We supply robot tooling to injection moulding plants and order it on yearly call-off.
Their take-out robots need a mini pneumatic sprue gripper, which seizes the sprue in the open mould and lifts the moulding out.

1. Quantity: 1,500 grippers a year.
2. It must hold sprues 3 to 9 mm thick. A sprue may stand up to 1.5 mm to either side of the gripper's centre line and must not be dragged to the middle, because it is still soft.
3. At 6 bar the grip must be at least 49 N, both sides added, measured 11 mm back from the tips. It must hold a 0.4 kg moulding hanging still.
4. The tips must reach at least 20 mm beyond the body.
5. Supply is filtered air at 4 to 8 bar, through one tube from an on/off valve that vents. With the air off, the gripper must open by itself, even after a weekend held shut.
6. Room: 40 mm wide in any position, 18 mm thick and 90 mm long, including the clamped end. Mass: 60 g at most.
7. It must fit our 10 mm round tooling clamps, which are 15 mm deep. It must also bolt flat to our existing brackets, which have two M4 screws 16 mm apart and one M5 screw on the centre line, 20 mm below that pair.
8. Air connects by an M5 x 0.8 fitting, either at the clamped end or on the front.
9. Life: 3 million cycles, about a year of round-the-clock moulding.
10. Nothing may come loose over an open mould.
11. The maker is a small precision machining shop. It will make no moulds or dies for this product, and one fitter assembles it by hand.

## Design

The grip sets the force: 49 N in all is 24.5 N a side, 11 mm back from the tips. The sprue sets the travel. A 9 mm sprue standing 1.5 mm off line needs 6 mm of room on one side. A 3 mm sprue equally far off needs one jaw to come right to the centre plane. The bracket screws run through the middle of the body, so they will decide where everything else goes.

**Jaws that swing, and do not centre**

Parallel jaws would hold every sprue squarely. Within 40 mm of width and a 12 mm opening, each carriage could be (40 − 12)/2 = 14 mm long. Its 25 N grip acts about 15 mm below the track, which loads the carriage's ends with 25 × 15/14 = 27 N each. At a friction of 0.15 that costs 8 N, a third of the grip. Jaws that swing on pins lose far less and have no track to foul, so I take those.

I don't link the two jaws. A link would pull an off-line sprue to the middle. Unlinked, each jaw is pushed by the same air and stops where it meets the sprue. Their lever arms then differ slightly, which leaves a side push of about 2 N.

**Getting a cylinder past the M5 screw**

One piston on the gripper's axis, spreading both tails, is the obvious drive. Above the M5 screw its rod would have to fork round a 5.5 mm hole. Below the screw, with these jaws, the length adds up to 15 of shank, 27 to the hole's lower edge, 13 for piston and stroke, 15 of tail and 37 of jaw. That is 107 mm against 90.

So the cylinder lies crosswise. Between the M4 holes and the M5 hole there are 20 − 2.15 − 2.75 = 15.1 mm clear. A 12 mm bore fits there with walls of 1.85 and 1.25 mm. Two pistons sit back to back in it, air enters between them, and each pushes one jaw's tail outward.

The pivots lie 15 mm below the bore and 21 mm apart. Closed, the piston's arm is 14.4 mm. It must supply the grip, 24.5 × 25 = 613 N mm, the spring, 34 × 5.8 = 197 N mm, and about 40 N mm of friction. That is 59 N, or 64 N with 5 N allowed for the seal. At 6 bar this takes a bore of 11.7 mm, so 12 mm it is: 68 N at 6 bar and 90 N at 8 bar.

**Piston, cam and seal**

Each tail ends in a cam of 5 mm radius that bears on the piston's flat crown. Its contact stays within 1 mm of the bore's axis throughout the swing, so the piston is pushed nearly straight. At 8 bar the line contact carries 90 N over about 7.6 mm, roughly 50 MPa. Whether acetal bears that for 3 million cycles isn't shown, and must be worked out from its contact fatigue limit before release. The pistons are turned from acetal rod.

The seal decides whether the gripper opens. The spring gives each piston 34 × 5.8/14.4 = 14 N closed and 24 × 5.8/16 = 9 N open. I estimate an O-ring's drag at 16 to 30 N, which could hold the jaws shut. A nitrile lip seal should drag under 2 N when vented and under 6 N after standing.

**One spring, kept straight**

A single compression spring crosses the web 5.8 mm below the pivots and pushes both jaws open. It has 0.9 mm wire, 6 mm outside diameter and a rate of 3.05 N/mm. From 31 mm free it works between 23 and 19.7 mm, which gives 24 and 34 N. The wire sees about 780 MPa closed.

Set straight into the jaws, this slender spring would bow, because each seat tilts 16 degrees. So it sits on two brass guides with ball heads that rock in the jaws. The guides slide on one loose 2 x 18 mm dowel, which keeps them in line.

**Jaws and body**

The jaws are 7075-T6, 8 mm thick, milled from flat bar. Steel would add about 14 g to each and take the gripper past 60 g. At 8 bar the tail's root carries 90 × 12 N mm on a section of 8 x 4.5 mm, about 40 MPa. The spring's pocket leaves walls of only 0.8 mm on each side, so I make the neck about 9 mm deep there. The grip faces carry crossed V grooves 0.3 mm deep. Closed, the faces lie flat on the centre plane.

The body is 6061-T6. It is turned to 30 mm with its 10 mm shank, then milled to 15 mm thick, bored, slotted and anodised. Reaching all its faces takes many set-ups. I accept that, because the bore is then reamed from side to side in one pass and each pair of pin seats in another. The cheeks beside the jaws are 3.4 mm thick.

The pivots are bought 3 x 15 mm hardened dowels, pressed into the cheeks and running greased in the jaws. Open, the tails rest on the slot floors. Two degrees past centre, the heels meet the end of the web.

A 2.5 mm passage joins the shank port and the front port to the bore. A plug shuts whichever port is not used. There is no cable, only the user's tube.

**Assembly and service**

The seals go onto the pistons, and the pistons enter the bore boss first through a fitting sleeve. The right jaw and its pin follow. The spring, guides and dowel pass through the web as one group, and the left jaw compresses them as it goes in. Its pin and the port plug finish the job. The pin seats are open at both faces, so a pin can be driven out to change a seal.

**Check against the request**

- *Sprue range and offset:* met for room. At the grip point each open jaw stands 7.3 mm from centre against 6 mm needed, and each can go 0.9 mm past centre. A 9 mm sprue that stands 1.5 mm off line fits only between the lower 15 mm of the jaws. Whether a soft sprue stays where it stands is to be tested, because one jaw touches it first and about 2 N of side push remains.
- *Grip:* not shown yet. (63 × 14.4 − 197 − 40) × 2/25 gives just over 53 N with the jaws closed, the worst case. The margin over 49 N is thin, 9%, and rests on estimates of seal drag and friction, so it is to be measured. If the grip falls short, the pivots must be set lower and the tails lengthened to match, to give the pistons more arm. At 4 bar only about 27 N is left.
- *0.4 kg at rest:* to be tested. On a 9 mm sprue each face stands about 10 degrees open and tends to squeeze the sprue out. Holding then needs a friction of about 0.24, which the teeth must provide. A fast robot must carry much less, about 0.1 kg by estimate.
- *Reach:* met, 23 mm closed and 24.5 mm open.
- *Supply and opening:* it works from one vented line. Opening after a weekend shut is to be tested, because the seal drags are estimates. If the air fails, the part drops. The gripper can't prevent that by itself, so I pack instructions with each one that forbid running it until the robot's installation has two things. One is a non-return valve ahead of the on/off valve, to keep the jaws shut for a while. The other is a guard that keeps people out from under the robot's whole path, because the trapped air leaks away in time, and escapes at once if the tube bursts or the on/off valve drops out.
- *Room:* met. It is 15 mm thick and 81.5 mm long. Its greatest width is about 35 mm, when the closed tails stand out past the body.
- *Mass:* met by estimate, to be weighed. As drawn, the body comes to about 27 g, the two jaws to 16 g and the rest to 9 g, which makes 52 g against 60 g. The 48 g in the specification is only the catalogue mass of another maker's gripper of this size.
- *Mounting:* met for the clamp and the bracket. The shank is 10 mm across and 15 mm long. In the flat body, two 4.3 mm holes lie 16 mm apart, and a 5.5 mm hole lies 20 mm below them on the centre line.
- *Air fitting:* met. The shank takes any M5 fitting, the recessed front port only those up to 9 mm across. One with a 7 mm hexagon measures 7/cos 30° = 8.1 mm over its corners, so it goes in.
- *3 million cycles:* to be tested. Nothing in the gripper slows the pistons, and by estimate unthrottled blows could use up most or all of the jaws' fatigue strength. I ask for a flow control at the valve, set for 150 mm/s, which still closes the jaws in 4.3/150 = 0.03 s. The buyer has yet to agree to it, and the jaws' fatigue at that speed remains to be calculated.
- *Nothing loose:* met by layout. The pins are pressed in, the tails trap the pistons, the jaws trap the spring and guides, and the plug has a thread-locking patch.
- *Quantity and maker:* met for the maker. Everything made in-house is cut from bar or coiled, without moulds or dies. The quantity is open: 1,500 a year is about 30 a week, and the hours for machining and for the one fitter have still to be added up.

design.py (build123d, millimetres) builds the pieces and their assembly, and ends with product, the parts list, where each made piece names the folder of its shop programs. Its other words: bodies: what moves as one, the first standing still; joins: how the copies of a body hold; joints: a tree, each at 0 in the pose drawn; stops: copies that meet at the end of a range; followers: pushed along until they touch; springs: their two ends; order: each copy with the way it comes from, and how far; show: about six seconds of the product at work; stands: false if it is held, hung or bolted down; mounted: what a wall, door or bench holds; part_of: the larger machine; yearly: how many are made in a year; spec: the ratings, loads, sizes and flows of such a product; drives: what moves each axis; tools: tool points with their payload.

FILE: design.py
"""Mini pneumatic sprue gripper: 12 mm bore, angular, single-acting, normally open.

Air enters between two pistons in a cross bore. They push the jaws' tails apart, which closes the tips.
A spring in the web, kept straight by two guides that rock in the jaws, opens the jaws and sends the pistons home.
The jaws do not centre themselves: they close on a sprue where it stands.
"""
from math import cos, pi, radians, sin, tan

from build123d import *


# Body. Its origin is the middle of the shoulder under the shank; each _DEPTH is measured down from there.
BODY_D, BODY_L, BODY_T = 30, 42, 15
SHOULDER_CHAMFER = 1
NOSE_FLAT_D, NOSE_ANGLE, NOSE_R = 14, 20, 2
SHANK_D, SHANK_L = 10, 15  # for the 10 mm clamps of end-of-arm tooling
SHANK_CHAMFER, SHANK_ROOT_R = 0.5, 0.5
EDGE_BREAK = 0.2
LEAD_IN = 0.3  # wherever a pin or the spring goes in or on
CORNER_HOLE_D, CORNER_HOLE_PITCH, CORNER_HOLE_DEPTH = 4.3, 16, 4  # ISO 273 fine clearance for M4
CENTRE_HOLE_D, CENTRE_HOLE_DEPTH = 5.5, 24  # ISO 273 medium clearance for M5
BORE_D, BORE_DEPTH = 12, 14  # reamed H7 from side to side, so that it guides the pistons over their whole stroke
MOUTH_CHAMFER = 0.3
RAMP_D, RAMP_DROP, RAMP_ANGLE = 10, 1.4, 30  # countersink below the bore's axis, which leads a seal past the slot's floor
SLOT_W, SLOT_CORNER_R = 8.2, 2.6  # the jaws' side play and the slots' corners
FLOOR_X, FLOOR_END_DEPTH = 10.5, 21.2  # slot floors round the bore, on which the open tails lie
WEB_X, WEB_END_DEPTH = 4.5, 39.1  # web that carries the centre hole and stops the heels
THIN_WEB_X = 1.8  # below the pivots it narrows, to clear the jaws' necks
SPRING_HOLE_D, SPRING_HOLE_DEPTH = 7.4, 34.6  # 0.4 or more clear of the spring in every position

# Air ports: M5 x 0.8 with flat sealing faces. The shank takes any M5 fitting; the recessed front port takes
# the miniature ones, up to 9 mm across (round with a hexagon socket, or 7 mm across flats).
PORT_D, PORT_PITCH = 5, 0.8
PORT_CORE_D = PORT_D - PORT_PITCH
SHANK_THREAD_L, SHANK_CORE_L = 6, 8.5
FRONT_PORT_DEPTH, SPOT_FACE_D = 5, 9.2
FRONT_THREAD_L, FRONT_CORE_L = 6.2, 8.6  # from the spot face
PASSAGE_D = 2.5  # joins both ports to the middle of the bore
DRILL_POINT = 140  # floors of the blind holes

# Pivots: hardened m6 dowels to ISO 8734, in the trade's 15 mm length; tight in the cheeks, running greased in the jaws
PIVOT_X, PIVOT_DEPTH = 10.5, 29
PIN_D = 3
PIN_SEAT_D, JAW_HOLE_D = 2.98, 3.03  # stock undersize and oversize reamers

# Jaw. Its origin is the pivot; it is drawn as the right one, open.
JAW_T = 8
SWING = 16  # from open until the grip face lies in the centre plane
OVERTRAVEL = 2  # past centre, until the heel meets the web
TIP_REACH, GRIP_L, TIP_W = 36, 25.5, 5.3
KNEE = (4.5, 4)  # (x, z) of the crease in the jaw's back
TAIL_END = (1.7, 19)  # (x, z) of the tail's outer corner
CORNER_R = 0.4  # at both ends of the jaw's back
HUB_R, JAW_FILLET_R = 3.5, 3
NECK_X, NECK_ANGLE = 4.5, 30  # deep neck round the spring's pocket: its distance from the grip face, and its slope from the hub
CAM_R, CAM_Z = 5, 16  # rounded pad of the tail, which bears on the piston
TOOTH_PITCH, TOOTH_DEPTH, TOOTH_SLANT = 1.2, 0.3, 45  # crossed 90 degree grooves; the pitch is along the jaw
TOOTH_GROOVES = 29  # each way
SOCKET_D, SOCKET_X, SPRING_ARM = 6, 0.7, 5.8  # greased ball seat for a spring guide; it swings level within 0.07
POCKET_W, POCKET_L, POCKET_ARM, POCKET_X = 6.4, 8.2, 6.5, 2.1  # room for the spring's end through the whole swing

# Piston, with a greased pneumatic lip seal whose lips face the air. Vented, it drags under 2 N, and under 6 N after standing.
PISTON_D, PISTON_L = 11.9, 8.8
PISTON_HOME = 0.2  # off the centre plane, so that the tails reach their stops before the pistons meet
CROWN_D, CROWN_ANGLE = 8, 20  # flat for the cam, and a cone that clears the swinging tail
BOSS_D, BOSS_L = 4, 0.3  # keeps a way open for the air, should the pistons meet
GROOVE_D, GROOVE_W, GROOVE_START = 9, 2.5, 1.5  # JIS B 2401 housing P9, as mini Y seals take
PISTON_LEAD = 0.5
SEAL_L, SEAL_HEEL_PLAY = 2.1, 0.1
LIP_L, LIP_T, LIP_FLARE = 1.2, 0.5, 0.15

# Spring guide. Its origin is the centre of its ball head; the two slide on one loose dowel, which keeps them in line.
BALL_D, GUIDE_HEAD_D, SEAT_OFFSET = 5.8, 5.6, 0.2  # the spring sits so far behind the ball's centre
SPIGOT_D, SPIGOT_L = 4.1, 1.2  # centres the end coil
STEM_D, STEM_END, STEM_CHAMFER = 3.8, 9.4, 0.3
GUIDE_PIN_D, GUIDE_PIN_L = 2, 18
GUIDE_HOLE_D, GUIDE_HOLE_L = 2.03, 9.6  # stock oversize reamer

# Return spring, of EN 10270-1 DH wire: 24 N open and 34 N closed, which is 9 and 14 N at each piston.
# The wire works between 550 and 780 MPa, inside its endurance range without peening.
WIRE_D, SPRING_D, SPRING_COILS, SPRING_FREE_L = 0.9, 6, 16.5, 31
BALL_X = PIVOT_X + SOCKET_X + (SOCKET_D - BALL_D) / 2
SEAT_X = BALL_X + SEAT_OFFSET
SPRING_FITTED_L = 2 * SEAT_X

# Port plug
PLUG_HEAD_D, PLUG_KEY = 9, 3
PLUG_HEAD_L, PLUG_THREAD_L, PLUG_KEY_L = 1.5, 5, 2
PLUG_GROOVE_D, PLUG_GROOVE_L = 7.6, 0.75
PLUG_SEAL = (5.5, 1)

# Ratings. At 6 bar a piston gives 68 N on an arm of 14.4 mm, closed. Less 5 N of seal drag, friction and the spring,
# 0.67 N m is left at each jaw: 53 N from both, 25 mm from the pivots, and 59 N on a 9 mm sprue.
RATED_BAR, MOST_BAR = 6, 8
PISTON_SPEED = 150
PAYLOAD_KG = 0.4  # static, at the rated pressure
LEAST_GRIP_N, GRIP_ARM = 49, 25  # both jaws summed, and the distance from the pivots at which it is rated

SHOULDER_Z = 66.5  # the gripper hangs by its shank, tips down
PIVOT_Z, BORE_Z = SHOULDER_Z - PIVOT_DEPTH, SHOULDER_Z - BORE_DEPTH
SPRING_Z, PLUG_Z = PIVOT_Z - SPRING_ARM, SHOULDER_Z - FRONT_PORT_DEPTH
SPOT_FACE_Y = PLUG_HEAD_L - BODY_T / 2
NOSE_RISE = (BODY_D - NOSE_FLAT_D) / 2 * tan(radians(NOSE_ANGLE))
RAMP_L = RAMP_D / 2 / tan(radians(RAMP_ANGLE))
PISTON_NOSE_D = PISTON_D - 2 * PISTON_LEAD * tan(radians(RAMP_ANGLE))
CROWN_L = (PISTON_D - CROWN_D) / 2 * tan(radians(CROWN_ANGLE))
NECK_START = (PIVOT_X - NECK_X) / tan(radians(NECK_ANGLE)) - HUB_R / sin(radians(NECK_ANGLE))
CAM_X = PISTON_HOME + PISTON_L + CAM_R - PIVOT_X
THROUGH_HOLES = {  # diameter: places (x, z)
    CORNER_HOLE_D: [(side * CORNER_HOLE_PITCH / 2, -CORNER_HOLE_DEPTH) for side in (-1, 1)],
    CENTRE_HOLE_D: [(0, -CENTRE_HOLE_DEPTH)],
    PIN_SEAT_D: [(side * PIVOT_X, -PIVOT_DEPTH) for side in (-1, 1)],
}


def point_length(d):
    """Length of a drill's point."""
    return d / 2 / tan(radians(DRILL_POINT / 2))


def hole_chamfer(d):
    """The pin seats have a lead-in; the mounting holes are only deburred."""
    return LEAD_IN if d == PIN_SEAT_D else EDGE_BREAK


def on_finger(behind, along):
    """(x, z) on the jaw, so far behind the grip face and so far along it from the pivot."""
    across, a = behind - PIVOT_X, radians(SWING)
    return across * cos(a) + along * sin(a), across * sin(a) - along * cos(a)


def stroke(angle):
    """Piston travel that closes a jaw by this angle."""
    return CAM_Z * sin(radians(angle)) - CAM_X * (1 - cos(radians(angle)))


def port_section(plane, thread_l, core_l):
    """Half section of a tapped port that runs from the plane's origin along its -y."""
    with BuildSketch(plane) as section:
        Polygon((0, 0), (0, -core_l - point_length(PORT_CORE_D)), (PORT_CORE_D / 2, -core_l), (PORT_CORE_D / 2, -thread_l),
                (PORT_D / 2, -thread_l), (PORT_D / 2, -EDGE_BREAK), (PORT_D / 2 + EDGE_BREAK, 0), align=None)
    return section.sketch


def make_body():
    with BuildPart() as body:
        # Turned blank: nose, barrel and shank
        with BuildSketch(Plane.XZ) as blank:
            Polygon((0, -BODY_L), (NOSE_FLAT_D / 2, -BODY_L), (BODY_D / 2, NOSE_RISE - BODY_L), (BODY_D / 2, 0),
                    (SHANK_D / 2, 0), (SHANK_D / 2, SHANK_L), (0, SHANK_L), align=None)
            fillet(blank.vertices().sort_by_distance((BODY_D / 2, NOSE_RISE - BODY_L))[0], NOSE_R)
            fillet(blank.vertices().sort_by_distance((SHANK_D / 2, 0))[0], SHANK_ROOT_R)
            chamfer(blank.vertices().sort_by_distance((BODY_D / 2, 0))[0], SHOULDER_CHAMFER)
            chamfer(blank.vertices().sort_by_distance((SHANK_D / 2, SHANK_L))[0], SHANK_CHAMFER)
        revolve(axis=Axis.Z)

        # Front and back flats
        Box(2 * BODY_D, BODY_T, 3 * BODY_L, mode=Mode.INTERSECT)
        chamfer(body.faces().filter_by(Axis.Y).edges(), EDGE_BREAK)

        # Cylinder bore, chamfered round both mouths
        with BuildSketch(Plane.YZ):
            with Locations((0, -BORE_DEPTH)):
                Circle(BORE_D / 2)
        extrude(amount=BODY_D, both=True, mode=Mode.SUBTRACT)
        chamfer(body.edges(Select.NEW).filter_by(GeomType.BSPLINE), MOUTH_CHAMFER)

        # Jaw slots: shallow for the tails, deep for the hubs, deeper for the necks, and open across the nose
        for side in (1, -1):
            for floor, start in ((FLOOR_X, BORE_DEPTH), (WEB_X, FLOOR_END_DEPTH), (THIN_WEB_X, PIVOT_DEPTH)):
                with BuildSketch(Plane.YZ.offset(side * floor)):
                    with Locations((0, -start)):
                        RectangleRounded(SLOT_W, BODY_L, SLOT_CORNER_R, align=(Align.CENTER, Align.MAX))
                extrude(amount=side * BODY_D / 2, mode=Mode.SUBTRACT)
        with Locations((0, 0, -WEB_END_DEPTH)):
            Box(BODY_D, SLOT_W, BODY_L, align=(Align.CENTER, Align.CENTER, Align.MAX), mode=Mode.SUBTRACT)

        # Ramps for the seals, where the slots' floors meet the bore
        with Locations(*(Plane((side * FLOOR_X, 0, -BORE_DEPTH - RAMP_DROP), z_dir=(-side, 0, 0)) for side in (1, -1))):
            Cone(RAMP_D / 2, 0, RAMP_L, align=(Align.CENTER, Align.CENTER, Align.MIN), mode=Mode.SUBTRACT)

        # Spring hole through the web
        for side in (1, -1):
            with Locations(Plane((side * THIN_WEB_X, 0, -SPRING_HOLE_DEPTH), z_dir=(-side, 0, 0))):
                Cylinder(SPRING_HOLE_D / 2, 2 * THIN_WEB_X, align=(Align.CENTER, Align.CENTER, Align.MIN), mode=Mode.SUBTRACT)
                Cone(SPRING_HOLE_D / 2 + LEAD_IN, SPRING_HOLE_D / 2, LEAD_IN, align=(Align.CENTER, Align.CENTER, Align.MIN), mode=Mode.SUBTRACT)

        # Mounting holes and pin seats, chamfered on both faces
        for face in (Plane.XZ.offset(BODY_T / 2), Plane.XZ.rotated((0, 0, 180)).offset(BODY_T / 2)):
            for d, places in THROUGH_HOLES.items():
                with Locations(face), Locations(*places):
                    CounterSinkHole(d / 2, d / 2 + hole_chamfer(d), counter_sink_angle=90)

        # Air: shank port, front port in its spot face, and the passage to the bore
        revolve(port_section(Plane.XZ.shift_origin((0, 0, SHANK_L)), SHANK_THREAD_L, SHANK_CORE_L), Axis.Z, mode=Mode.SUBTRACT)
        front = Plane((0, SPOT_FACE_Y, -FRONT_PORT_DEPTH), x_dir=(1, 0, 0), z_dir=(0, 0, -1))
        revolve(port_section(front, FRONT_THREAD_L, FRONT_CORE_L), Axis(front.origin, front.y_dir), mode=Mode.SUBTRACT)
        with BuildSketch(Plane.XZ.offset(BODY_T / 2)):
            with Locations((0, -FRONT_PORT_DEPTH)):
                Circle(SPOT_FACE_D / 2)
        extrude(amount=-PLUG_HEAD_L, mode=Mode.SUBTRACT)
        with BuildSketch(Plane.XY.offset(SHANK_L)):
            Circle(PASSAGE_D / 2)
        extrude(amount=-SHANK_L - BORE_DEPTH, mode=Mode.SUBTRACT)
    return body.part


def jaw_outline():
    """The jaw seen from the front, with its z as the sketch's y."""
    tail_x, heel = FLOOR_X - PIVOT_X, TIP_REACH - GRIP_L
    off_hub = on_finger(PIVOT_X - HUB_R * cos(radians(NECK_ANGLE)), -HUB_R * sin(radians(NECK_ANGLE)))
    neck, throat = on_finger(NECK_X, NECK_START), on_finger(NECK_X, heel)
    with BuildSketch() as outline:
        # Cam, which runs straight on to the tail's end
        with Locations((CAM_X, CAM_Z)):
            Circle(CAM_R)
        split(bisect_by=Plane.ZX.offset(CAM_Z), keep=Keep.BOTTOM)
        with Locations((CAM_X, CAM_Z)):
            Rectangle(CAM_R, TAIL_END[1] - CAM_Z, align=(Align.MAX, Align.MIN))
        split(bisect_by=Plane.YZ.offset(tail_x), keep=Keep.BOTTOM)
        # Tail, neck and finger, and the hub between them
        Polygon(TAIL_END, (tail_x, TAIL_END[1]), (tail_x, 0), off_hub, neck, throat, on_finger(0, heel),
                on_finger(0, TIP_REACH), on_finger(TIP_W, TIP_REACH), KNEE, align=None)
        Circle(HUB_R)
        inside = [v for v in outline.vertices() if abs(v.X - tail_x) < 0.001 and v.Y < CAM_Z]
        fillet([*inside, *(outline.vertices().sort_by_distance(corner)[0] for corner in (neck, throat))], JAW_FILLET_R)
        fillet([outline.vertices().sort_by_distance(corner)[0] for corner in (TAIL_END, on_finger(TIP_W, TIP_REACH))], CORNER_R)
    return outline.sketch


def make_jaw():
    with BuildPart() as jaw:
        extrude(Plane.XZ * jaw_outline(), amount=JAW_T / 2, both=True)
        chamfer(jaw.faces().filter_by(Axis.Y).edges(), EDGE_BREAK)

        # Pivot hole
        with Locations(Plane.XZ.offset(JAW_T / 2), Plane.ZX.offset(JAW_T / 2)):
            CounterSinkHole(JAW_HOLE_D / 2, JAW_HOLE_D / 2 + LEAD_IN, counter_sink_angle=90)

        # Spring pocket, with the ball seat in its floor
        with BuildSketch(Plane.YZ.offset(POCKET_X)):
            with Locations((0, -POCKET_ARM)):
                SlotOverall(POCKET_L, POCKET_W, rotation=90)
        extrude(amount=-PIVOT_X, mode=Mode.SUBTRACT)
        with Locations((SOCKET_X, 0, -SPRING_ARM)):
            Sphere(SOCKET_D / 2, rotation=(0, 0, 180), mode=Mode.SUBTRACT)

        # Teeth: two crossed sets of V grooves, centred on the grip face
        x, z = on_finger(0, TIP_REACH - GRIP_L / 2)
        along, inward = (Vector(way).rotate(Axis.Y, -SWING) for way in ((0, 0, -1), (1, 0, 0)))
        for slant in (TOOTH_SLANT, -TOOTH_SLANT):
            across = along.rotate(Axis((0, 0, 0), inward), slant)
            with BuildSketch(Plane((x, 0, z), x_dir=across, z_dir=across.cross(inward))):
                with GridLocations(TOOTH_PITCH * cos(radians(slant)), 0, TOOTH_GROOVES, 1):
                    half = TOOTH_DEPTH + 0.05  # the V stands a little out of the face
                    Polygon((0, TOOTH_DEPTH), (-half, TOOTH_DEPTH - half), (half, TOOTH_DEPTH - half), align=None)
            extrude(amount=GRIP_L, both=True, mode=Mode.SUBTRACT)
    return jaw.part


def make_piston():
    r = PISTON_D / 2
    with BuildPart() as piston:
        with BuildSketch(Plane.XZ):
            Polygon((0, 0), (BOSS_D / 2, 0), (BOSS_D / 2 + BOSS_L, BOSS_L), (PISTON_NOSE_D / 2, BOSS_L), (r, BOSS_L + PISTON_LEAD),
                    (r, PISTON_L - CROWN_L), (CROWN_D / 2, PISTON_L), (0, PISTON_L), align=None)
            with Locations((GROOVE_D / 2, GROOVE_START)):
                Rectangle(r, GROOVE_W, align=Align.MIN, mode=Mode.SUBTRACT)
        revolve(axis=Axis.Z)
    return piston.part


def make_spring_guide():
    spigot_end = SPIGOT_L - SEAT_OFFSET
    with BuildPart() as guide:
        with BuildSketch(Plane.XZ) as section:
            # Ball head, cut off at the spring's seat
            Circle(BALL_D / 2)
            with Locations((0, -SEAT_OFFSET)):
                Rectangle(GUIDE_HEAD_D / 2, BALL_D, align=(Align.MIN, Align.MAX), mode=Mode.INTERSECT)
            # Spigot and stem
            Polygon((0, -SEAT_OFFSET), (SPIGOT_D / 2, -SEAT_OFFSET), (SPIGOT_D / 2, spigot_end), (STEM_D / 2, spigot_end + LEAD_IN),
                    (STEM_D / 2, STEM_END), (0, STEM_END), align=None)
            chamfer(section.vertices().sort_by_distance((STEM_D / 2, STEM_END))[0], STEM_CHAMFER)
        revolve(axis=Axis.Z)

        # Hole for the dowel
        with Locations((0, 0, STEM_END)):
            CounterSinkHole(GUIDE_HOLE_D / 2, GUIDE_HOLE_D / 2 + LEAD_IN, GUIDE_HOLE_L, counter_sink_angle=90)
        with Locations((0, 0, STEM_END - GUIDE_HOLE_L)):
            Cone(0, GUIDE_HOLE_D / 2, point_length(GUIDE_HOLE_D), align=(Align.CENTER, Align.CENTER, Align.MAX), mode=Mode.SUBTRACT)
    return guide.part


def make_guide_pin():
    with BuildPart() as pin:
        with BuildSketch():
            Circle(GUIDE_PIN_D / 2)
        extrude(amount=GUIDE_PIN_L)
        chamfer(pin.edges().filter_by(GeomType.CIRCLE), EDGE_BREAK)
    return pin.part


def make_return_spring():
    with BuildPart() as spring:
        with BuildSketch():
            Circle(SPRING_D / 2)
            Circle(SPRING_D / 2 - WIRE_D, mode=Mode.SUBTRACT)
        extrude(amount=SPRING_FITTED_L)
    return spring.part


def make_pivot_pin():
    with BuildPart() as pin:
        with BuildSketch():
            Circle(PIN_D / 2)
        extrude(amount=BODY_T)
        chamfer(pin.edges().filter_by(GeomType.CIRCLE), LEAD_IN)
    return pin.part


def make_port_plug():
    with BuildPart() as plug:
        # Head with the seal's groove under it, and the threaded stud
        with BuildSketch(Plane.XZ) as section:
            Polygon((0, -PLUG_THREAD_L), (PORT_D / 2, -PLUG_THREAD_L), (PORT_D / 2, PLUG_GROOVE_L), (PLUG_GROOVE_D / 2, PLUG_GROOVE_L),
                    (PLUG_GROOVE_D / 2, 0), (PLUG_HEAD_D / 2, 0), (PLUG_HEAD_D / 2, PLUG_HEAD_L), (0, PLUG_HEAD_L), align=None)
            chamfer(section.vertices().sort_by_distance((PORT_D / 2, -PLUG_THREAD_L))[0], PORT_PITCH / 2)
            chamfer(section.vertices().sort_by_distance((PLUG_HEAD_D / 2, PLUG_HEAD_L))[0], EDGE_BREAK / 2)
        revolve(axis=Axis.Z)
        # Hexagon socket
        with BuildSketch(Plane.XY.offset(PLUG_HEAD_L)):
            RegularPolygon(PLUG_KEY / 2, 6, major_radius=False, rotation=30)
        extrude(amount=-PLUG_KEY_L, mode=Mode.SUBTRACT)
    return plug.part


def make_piston_seal():
    # Drawn as sold, with its lips flared
    half = (BORE_D - GROOVE_D) / 4
    lip, heel = half + LIP_FLARE, half - SEAL_HEEL_PLAY
    with BuildPart() as seal:
        with BuildSketch(Plane.XZ.shift_origin((GROOVE_D / 2 + half, 0, 0))):
            Polygon((0, LIP_L), (heel - LIP_T, LIP_L), (lip - LIP_T, 0), (half, 0), (lip, LIP_FLARE), (heel, LIP_L), (heel, SEAL_L), (0, SEAL_L),
                    align=None)
            mirror(about=Plane.YZ)
        revolve(axis=Axis.Z)
    return seal.part


def make_plug_seal():
    # Drawn as sold, not squeezed
    bore, cord = PLUG_SEAL
    with BuildPart() as ring:
        Torus((bore + cord) / 2, cord / 2)
    return ring.part


if __name__ == "__main__":
    jaw, piston, piston_seal, pin, guide = make_jaw(), make_piston(), make_piston_seal(), make_pivot_pin(), make_spring_guide()
    seal_x = PISTON_HOME + GROOVE_START + GROOVE_W - SEAL_L
    assembly = Compound(children=[
        Location((0, 0, SHOULDER_Z)) * make_body(),  # Body-1
        Location((PIVOT_X, 0, PIVOT_Z)) * jaw,  # Jaw-1
        Location((-PIVOT_X, 0, PIVOT_Z), (0, 0, 180)) * jaw,  # Jaw-2
        Location((PIVOT_X, BODY_T / 2, PIVOT_Z), (90, 0, 0)) * pin,  # Pivot pin-1
        Location((-PIVOT_X, BODY_T / 2, PIVOT_Z), (90, 0, 0)) * pin,  # Pivot pin-2
        Location((PISTON_HOME, 0, BORE_Z), (0, 90, 0)) * piston,  # Piston-1
        Location((-PISTON_HOME, 0, BORE_Z), (0, -90, 0)) * piston,  # Piston-2
        Location((seal_x, 0, BORE_Z), (0, 90, 0)) * piston_seal,  # Piston seal-1
        Location((-seal_x, 0, BORE_Z), (0, -90, 0)) * piston_seal,  # Piston seal-2
        Location((BALL_X, 0, SPRING_Z), (0, -90, 0)) * guide,  # Spring guide-1
        Location((-BALL_X, 0, SPRING_Z), (0, 90, 0)) * guide,  # Spring guide-2
        Location((-GUIDE_PIN_L / 2, 0, SPRING_Z), (0, 90, 0)) * make_guide_pin(),  # Guide pin-1
        Location((-SEAT_X, 0, SPRING_Z), (0, 90, 0)) * make_return_spring(),  # Return spring-1
        Location((0, SPOT_FACE_Y, PLUG_Z), (90, 0, 0)) * make_port_plug(),  # Port plug-1
        Location((0, SPOT_FACE_Y - PLUG_GROOVE_L / 2, PLUG_Z), (90, 0, 0)) * make_plug_seal(),  # Plug seal-1
    ])

NEWTONS_A_BAR = pi / 4 * BORE_D ** 2 / 10
FULL_SWING = SWING + OVERTRAVEL
CLOSED, FULL_STROKE = round(stroke(SWING), 2), round(stroke(FULL_SWING), 2)
GUIDE_STROKE = round(BALL_X - STEM_END, 2)
GRIP_X, GRIP_Z = on_finger(0, GRIP_ARM)
SIDES = (("right", 1, 1), ("left", 2, -1))  # name, copy, way along x

product = {
    "name": "Mini pneumatic sprue gripper",
    "yearly": 1500,
    "pieces": {
        "Body": {"folder": "body", "material": "aluminium 6061-T6", "finish": "black anodised"},
        "Jaw": {"folder": "jaw", "material": "aluminium 7075-T6", "finish": "grey anodised"},
        "Piston": {"folder": "piston", "material": "acetal (POM)", "finish": "black plastic"},
        "Return spring": {"folder": "return_spring", "material": "spring steel", "finish": "blackened steel"},
        "Spring guide": {"folder": "spring_guide", "material": "brass C360", "finish": "brass"},
        "Guide pin": {"bought": f"ISO2338 {GUIDE_PIN_D}x{GUIDE_PIN_L}"},
        "Pivot pin": {"bought": f"hardened and ground dowel pin ISO 8734, {PIN_D} m6 x {BODY_T}", "material": "bearing steel 100Cr6",
                      "finish": "steel", "grams": 0.8},
        "Piston seal": {"bought": f"pneumatic mini Y lip seal (U-cup) {GROOVE_D} x {BORE_D} x {SEAL_L}", "material": "rubber NBR",
                        "finish": "black rubber", "grams": 0.1},
        "Plug seal": {"bought": "ORING {}x{}".format(*PLUG_SEAL), "material": "rubber NBR"},
        "Port plug": {"bought": "M5 pneumatic blanking plug, hexagon socket, with thread-locking patch",
                      "material": "steel", "finish": "blackened steel", "grams": 1.2,
                      "threads": [{"male": True, "d": PORT_D, "pitch": PORT_PITCH, "from": [0, 0, 0], "to": [0, 0, -PLUG_THREAD_L]}]},
    },
    "bodies": {
        "body": ["Body-1", "Pivot pin-1", "Pivot pin-2", "Port plug-1", "Plug seal-1", "Guide pin-1"],
        **{f"{side} jaw": [f"Jaw-{n}"] for side, n, way in SIDES},
        **{f"{side} piston": [f"Piston-{n}", f"Piston seal-{n}"] for side, n, way in SIDES},
        **{f"{side} guide": [f"Spring guide-{n}"] for side, n, way in SIDES},
    },
    "joins": [[f"Pivot pin-{n}", "Body-1", "press"] for side, n, way in SIDES],
    "joints": [
        *[{"name": f"{side} jaw", "type": "hinge", "on": "body", "moves": f"{side} jaw", "at": [way * PIVOT_X, 0, PIVOT_Z],
           "axis": [0, way, 0], "range": [0, FULL_SWING]} for side, n, way in SIDES],
        *[{"name": f"{side} piston", "type": "slide", "on": "body", "moves": f"{side} piston", "at": [way * PISTON_L / 2, 0, BORE_Z],
           "axis": [way, 0, 0], "range": [0, FULL_STROKE]} for side, n, way in SIDES],
        *[{"name": f"{side} guide", "type": "slide", "on": "body", "moves": f"{side} guide", "at": [way * GUIDE_PIN_L / 4, 0, SPRING_Z],
           "axis": [-way, 0, 0], "range": [0, GUIDE_STROKE]} for side, n, way in SIDES],
    ],
    # Open, a tail lies on its slot floor; past centre, a heel meets the end of the web. These end the pistons' strokes too.
    "stops": [{"joint": f"{side} jaw", "at": at, "between": [f"Jaw-{n}", "Body-1"]} for side, n, way in SIDES for at in (0, FULL_SWING)],
    # The spring keeps each tail on its piston, and each guide in its seat.
    "followers": [
        *[{"joint": f"{side} jaw", "between": [f"Jaw-{n}", f"Piston-{n}"], "toward": -1} for side, n, way in SIDES],
        *[{"joint": f"{side} guide", "between": [f"Spring guide-{n}", f"Jaw-{n}"], "toward": -1} for side, n, way in SIDES],
    ],
    "springs": [{"copy": "Return spring-1", "from": ["left guide", [-SEAT_X, 0, SPRING_Z]], "to": ["right guide", [SEAT_X, 0, SPRING_Z]]}],
    # Supply: air at 4 to 8 bar from the host's 3/2 valve. There is no electric part, and so no cable.
    "drives": [{"joint": f"{side} piston", "by": ["Body-1", f"Piston-{n}"], "rated": round(RATED_BAR * NEWTONS_A_BAR, 1),
                "peak": round(MOST_BAR * NEWTONS_A_BAR), "speed": PISTON_SPEED, "brake": False} for side, n, way in SIDES],
    "tools": [{"on": f"Jaw-{n}", "at": [way * (PIVOT_X + GRIP_X), 0, PIVOT_Z + GRIP_Z], "payload_kg": PAYLOAD_KG} for side, n, way in SIDES],
    "order": [
        {"put": ["Body-1"]},
        *[step for side, n, way in SIDES for step in (
            {"group": f"{side} piston", "steps": [{"put": [f"Piston-{n}"]}, {"put": [f"Piston seal-{n}"], "from": [-way, 0, 0], "travel": 10}]},
            {"put": [f"@{side} piston"], "from": [way, 0, 0], "travel": 25})],
        {"put": ["Jaw-1"], "from": [1, 0, 0], "travel": 25},
        {"put": ["Pivot pin-1"], "from": [0, -1, 0], "travel": 20},
        {"group": "spring", "steps": [{"put": ["Spring guide-1"]}, *[{"put": [copy], "from": [-1, 0, 0], "travel": 25}
                                                                     for copy in ("Guide pin-1", "Return spring-1", "Spring guide-2")]]},
        {"put": ["@spring"], "from": [-1, 0, 0], "travel": 35},
        {"put": ["Jaw-2"], "from": [-1, 0, 0], "travel": 25},
        {"put": ["Pivot pin-2"], "from": [0, -1, 0], "travel": 20},
        {"group": "plug", "steps": [{"put": ["Port plug-1"]}, {"put": ["Plug seal-1"], "from": [0, 1, 0], "travel": 10}]},
        {"put": ["@plug"], "from": [0, -1, 0], "travel": 15},
    ],
    "show": [
        {"move": {"right piston": CLOSED, "left piston": CLOSED}, "seconds": 1},
        {"move": {"right piston": 0, "left piston": 0}, "seconds": 1},
        {"move": {"right piston": FULL_STROKE, "left piston": CLOSED / 2}, "seconds": 1},
        {"move": {"right piston": 0, "left piston": 0}, "seconds": 1},
        {"move": {"right piston": CLOSED / 2, "left piston": FULL_STROKE}, "seconds": 1},
        {"move": {"right piston": 0, "left piston": 0}, "seconds": 1},
    ],
    "stands": False,
    "mounted": ["Body-1"],
    "part_of": "take-out robot of an injection moulding machine",
    "spec": {
        "size": [30.8, BODY_T, 81.5],
        "grams": 48,
        "mates": [["Body-1", "M5"], ["Body-1", f"holes {CORNER_HOLE_PITCH}"]],
        "loads": [{"in": "Body-1", "bar": MOST_BAR}],
        # The air ends between the pistons, and vents through the port that it came by; "out" is that chamber
        "flows": [{"of": "air", "bar": MOST_BAR, "in": [0, 0, SHOULDER_Z + SHANK_L - 1], "out": [0, 0, BORE_Z + BORE_D / 2 - 1]}],
        "work": [{"drive": f"{side} piston", "by": "fluid", "out": f"{side} jaw", "travel": FULL_SWING, "newtons": LEAST_GRIP_N / 2 * GRIP_ARM,
                  "rated": round(RATED_BAR * NEWTONS_A_BAR, 1)} for side, n, way in SIDES],
    },
}
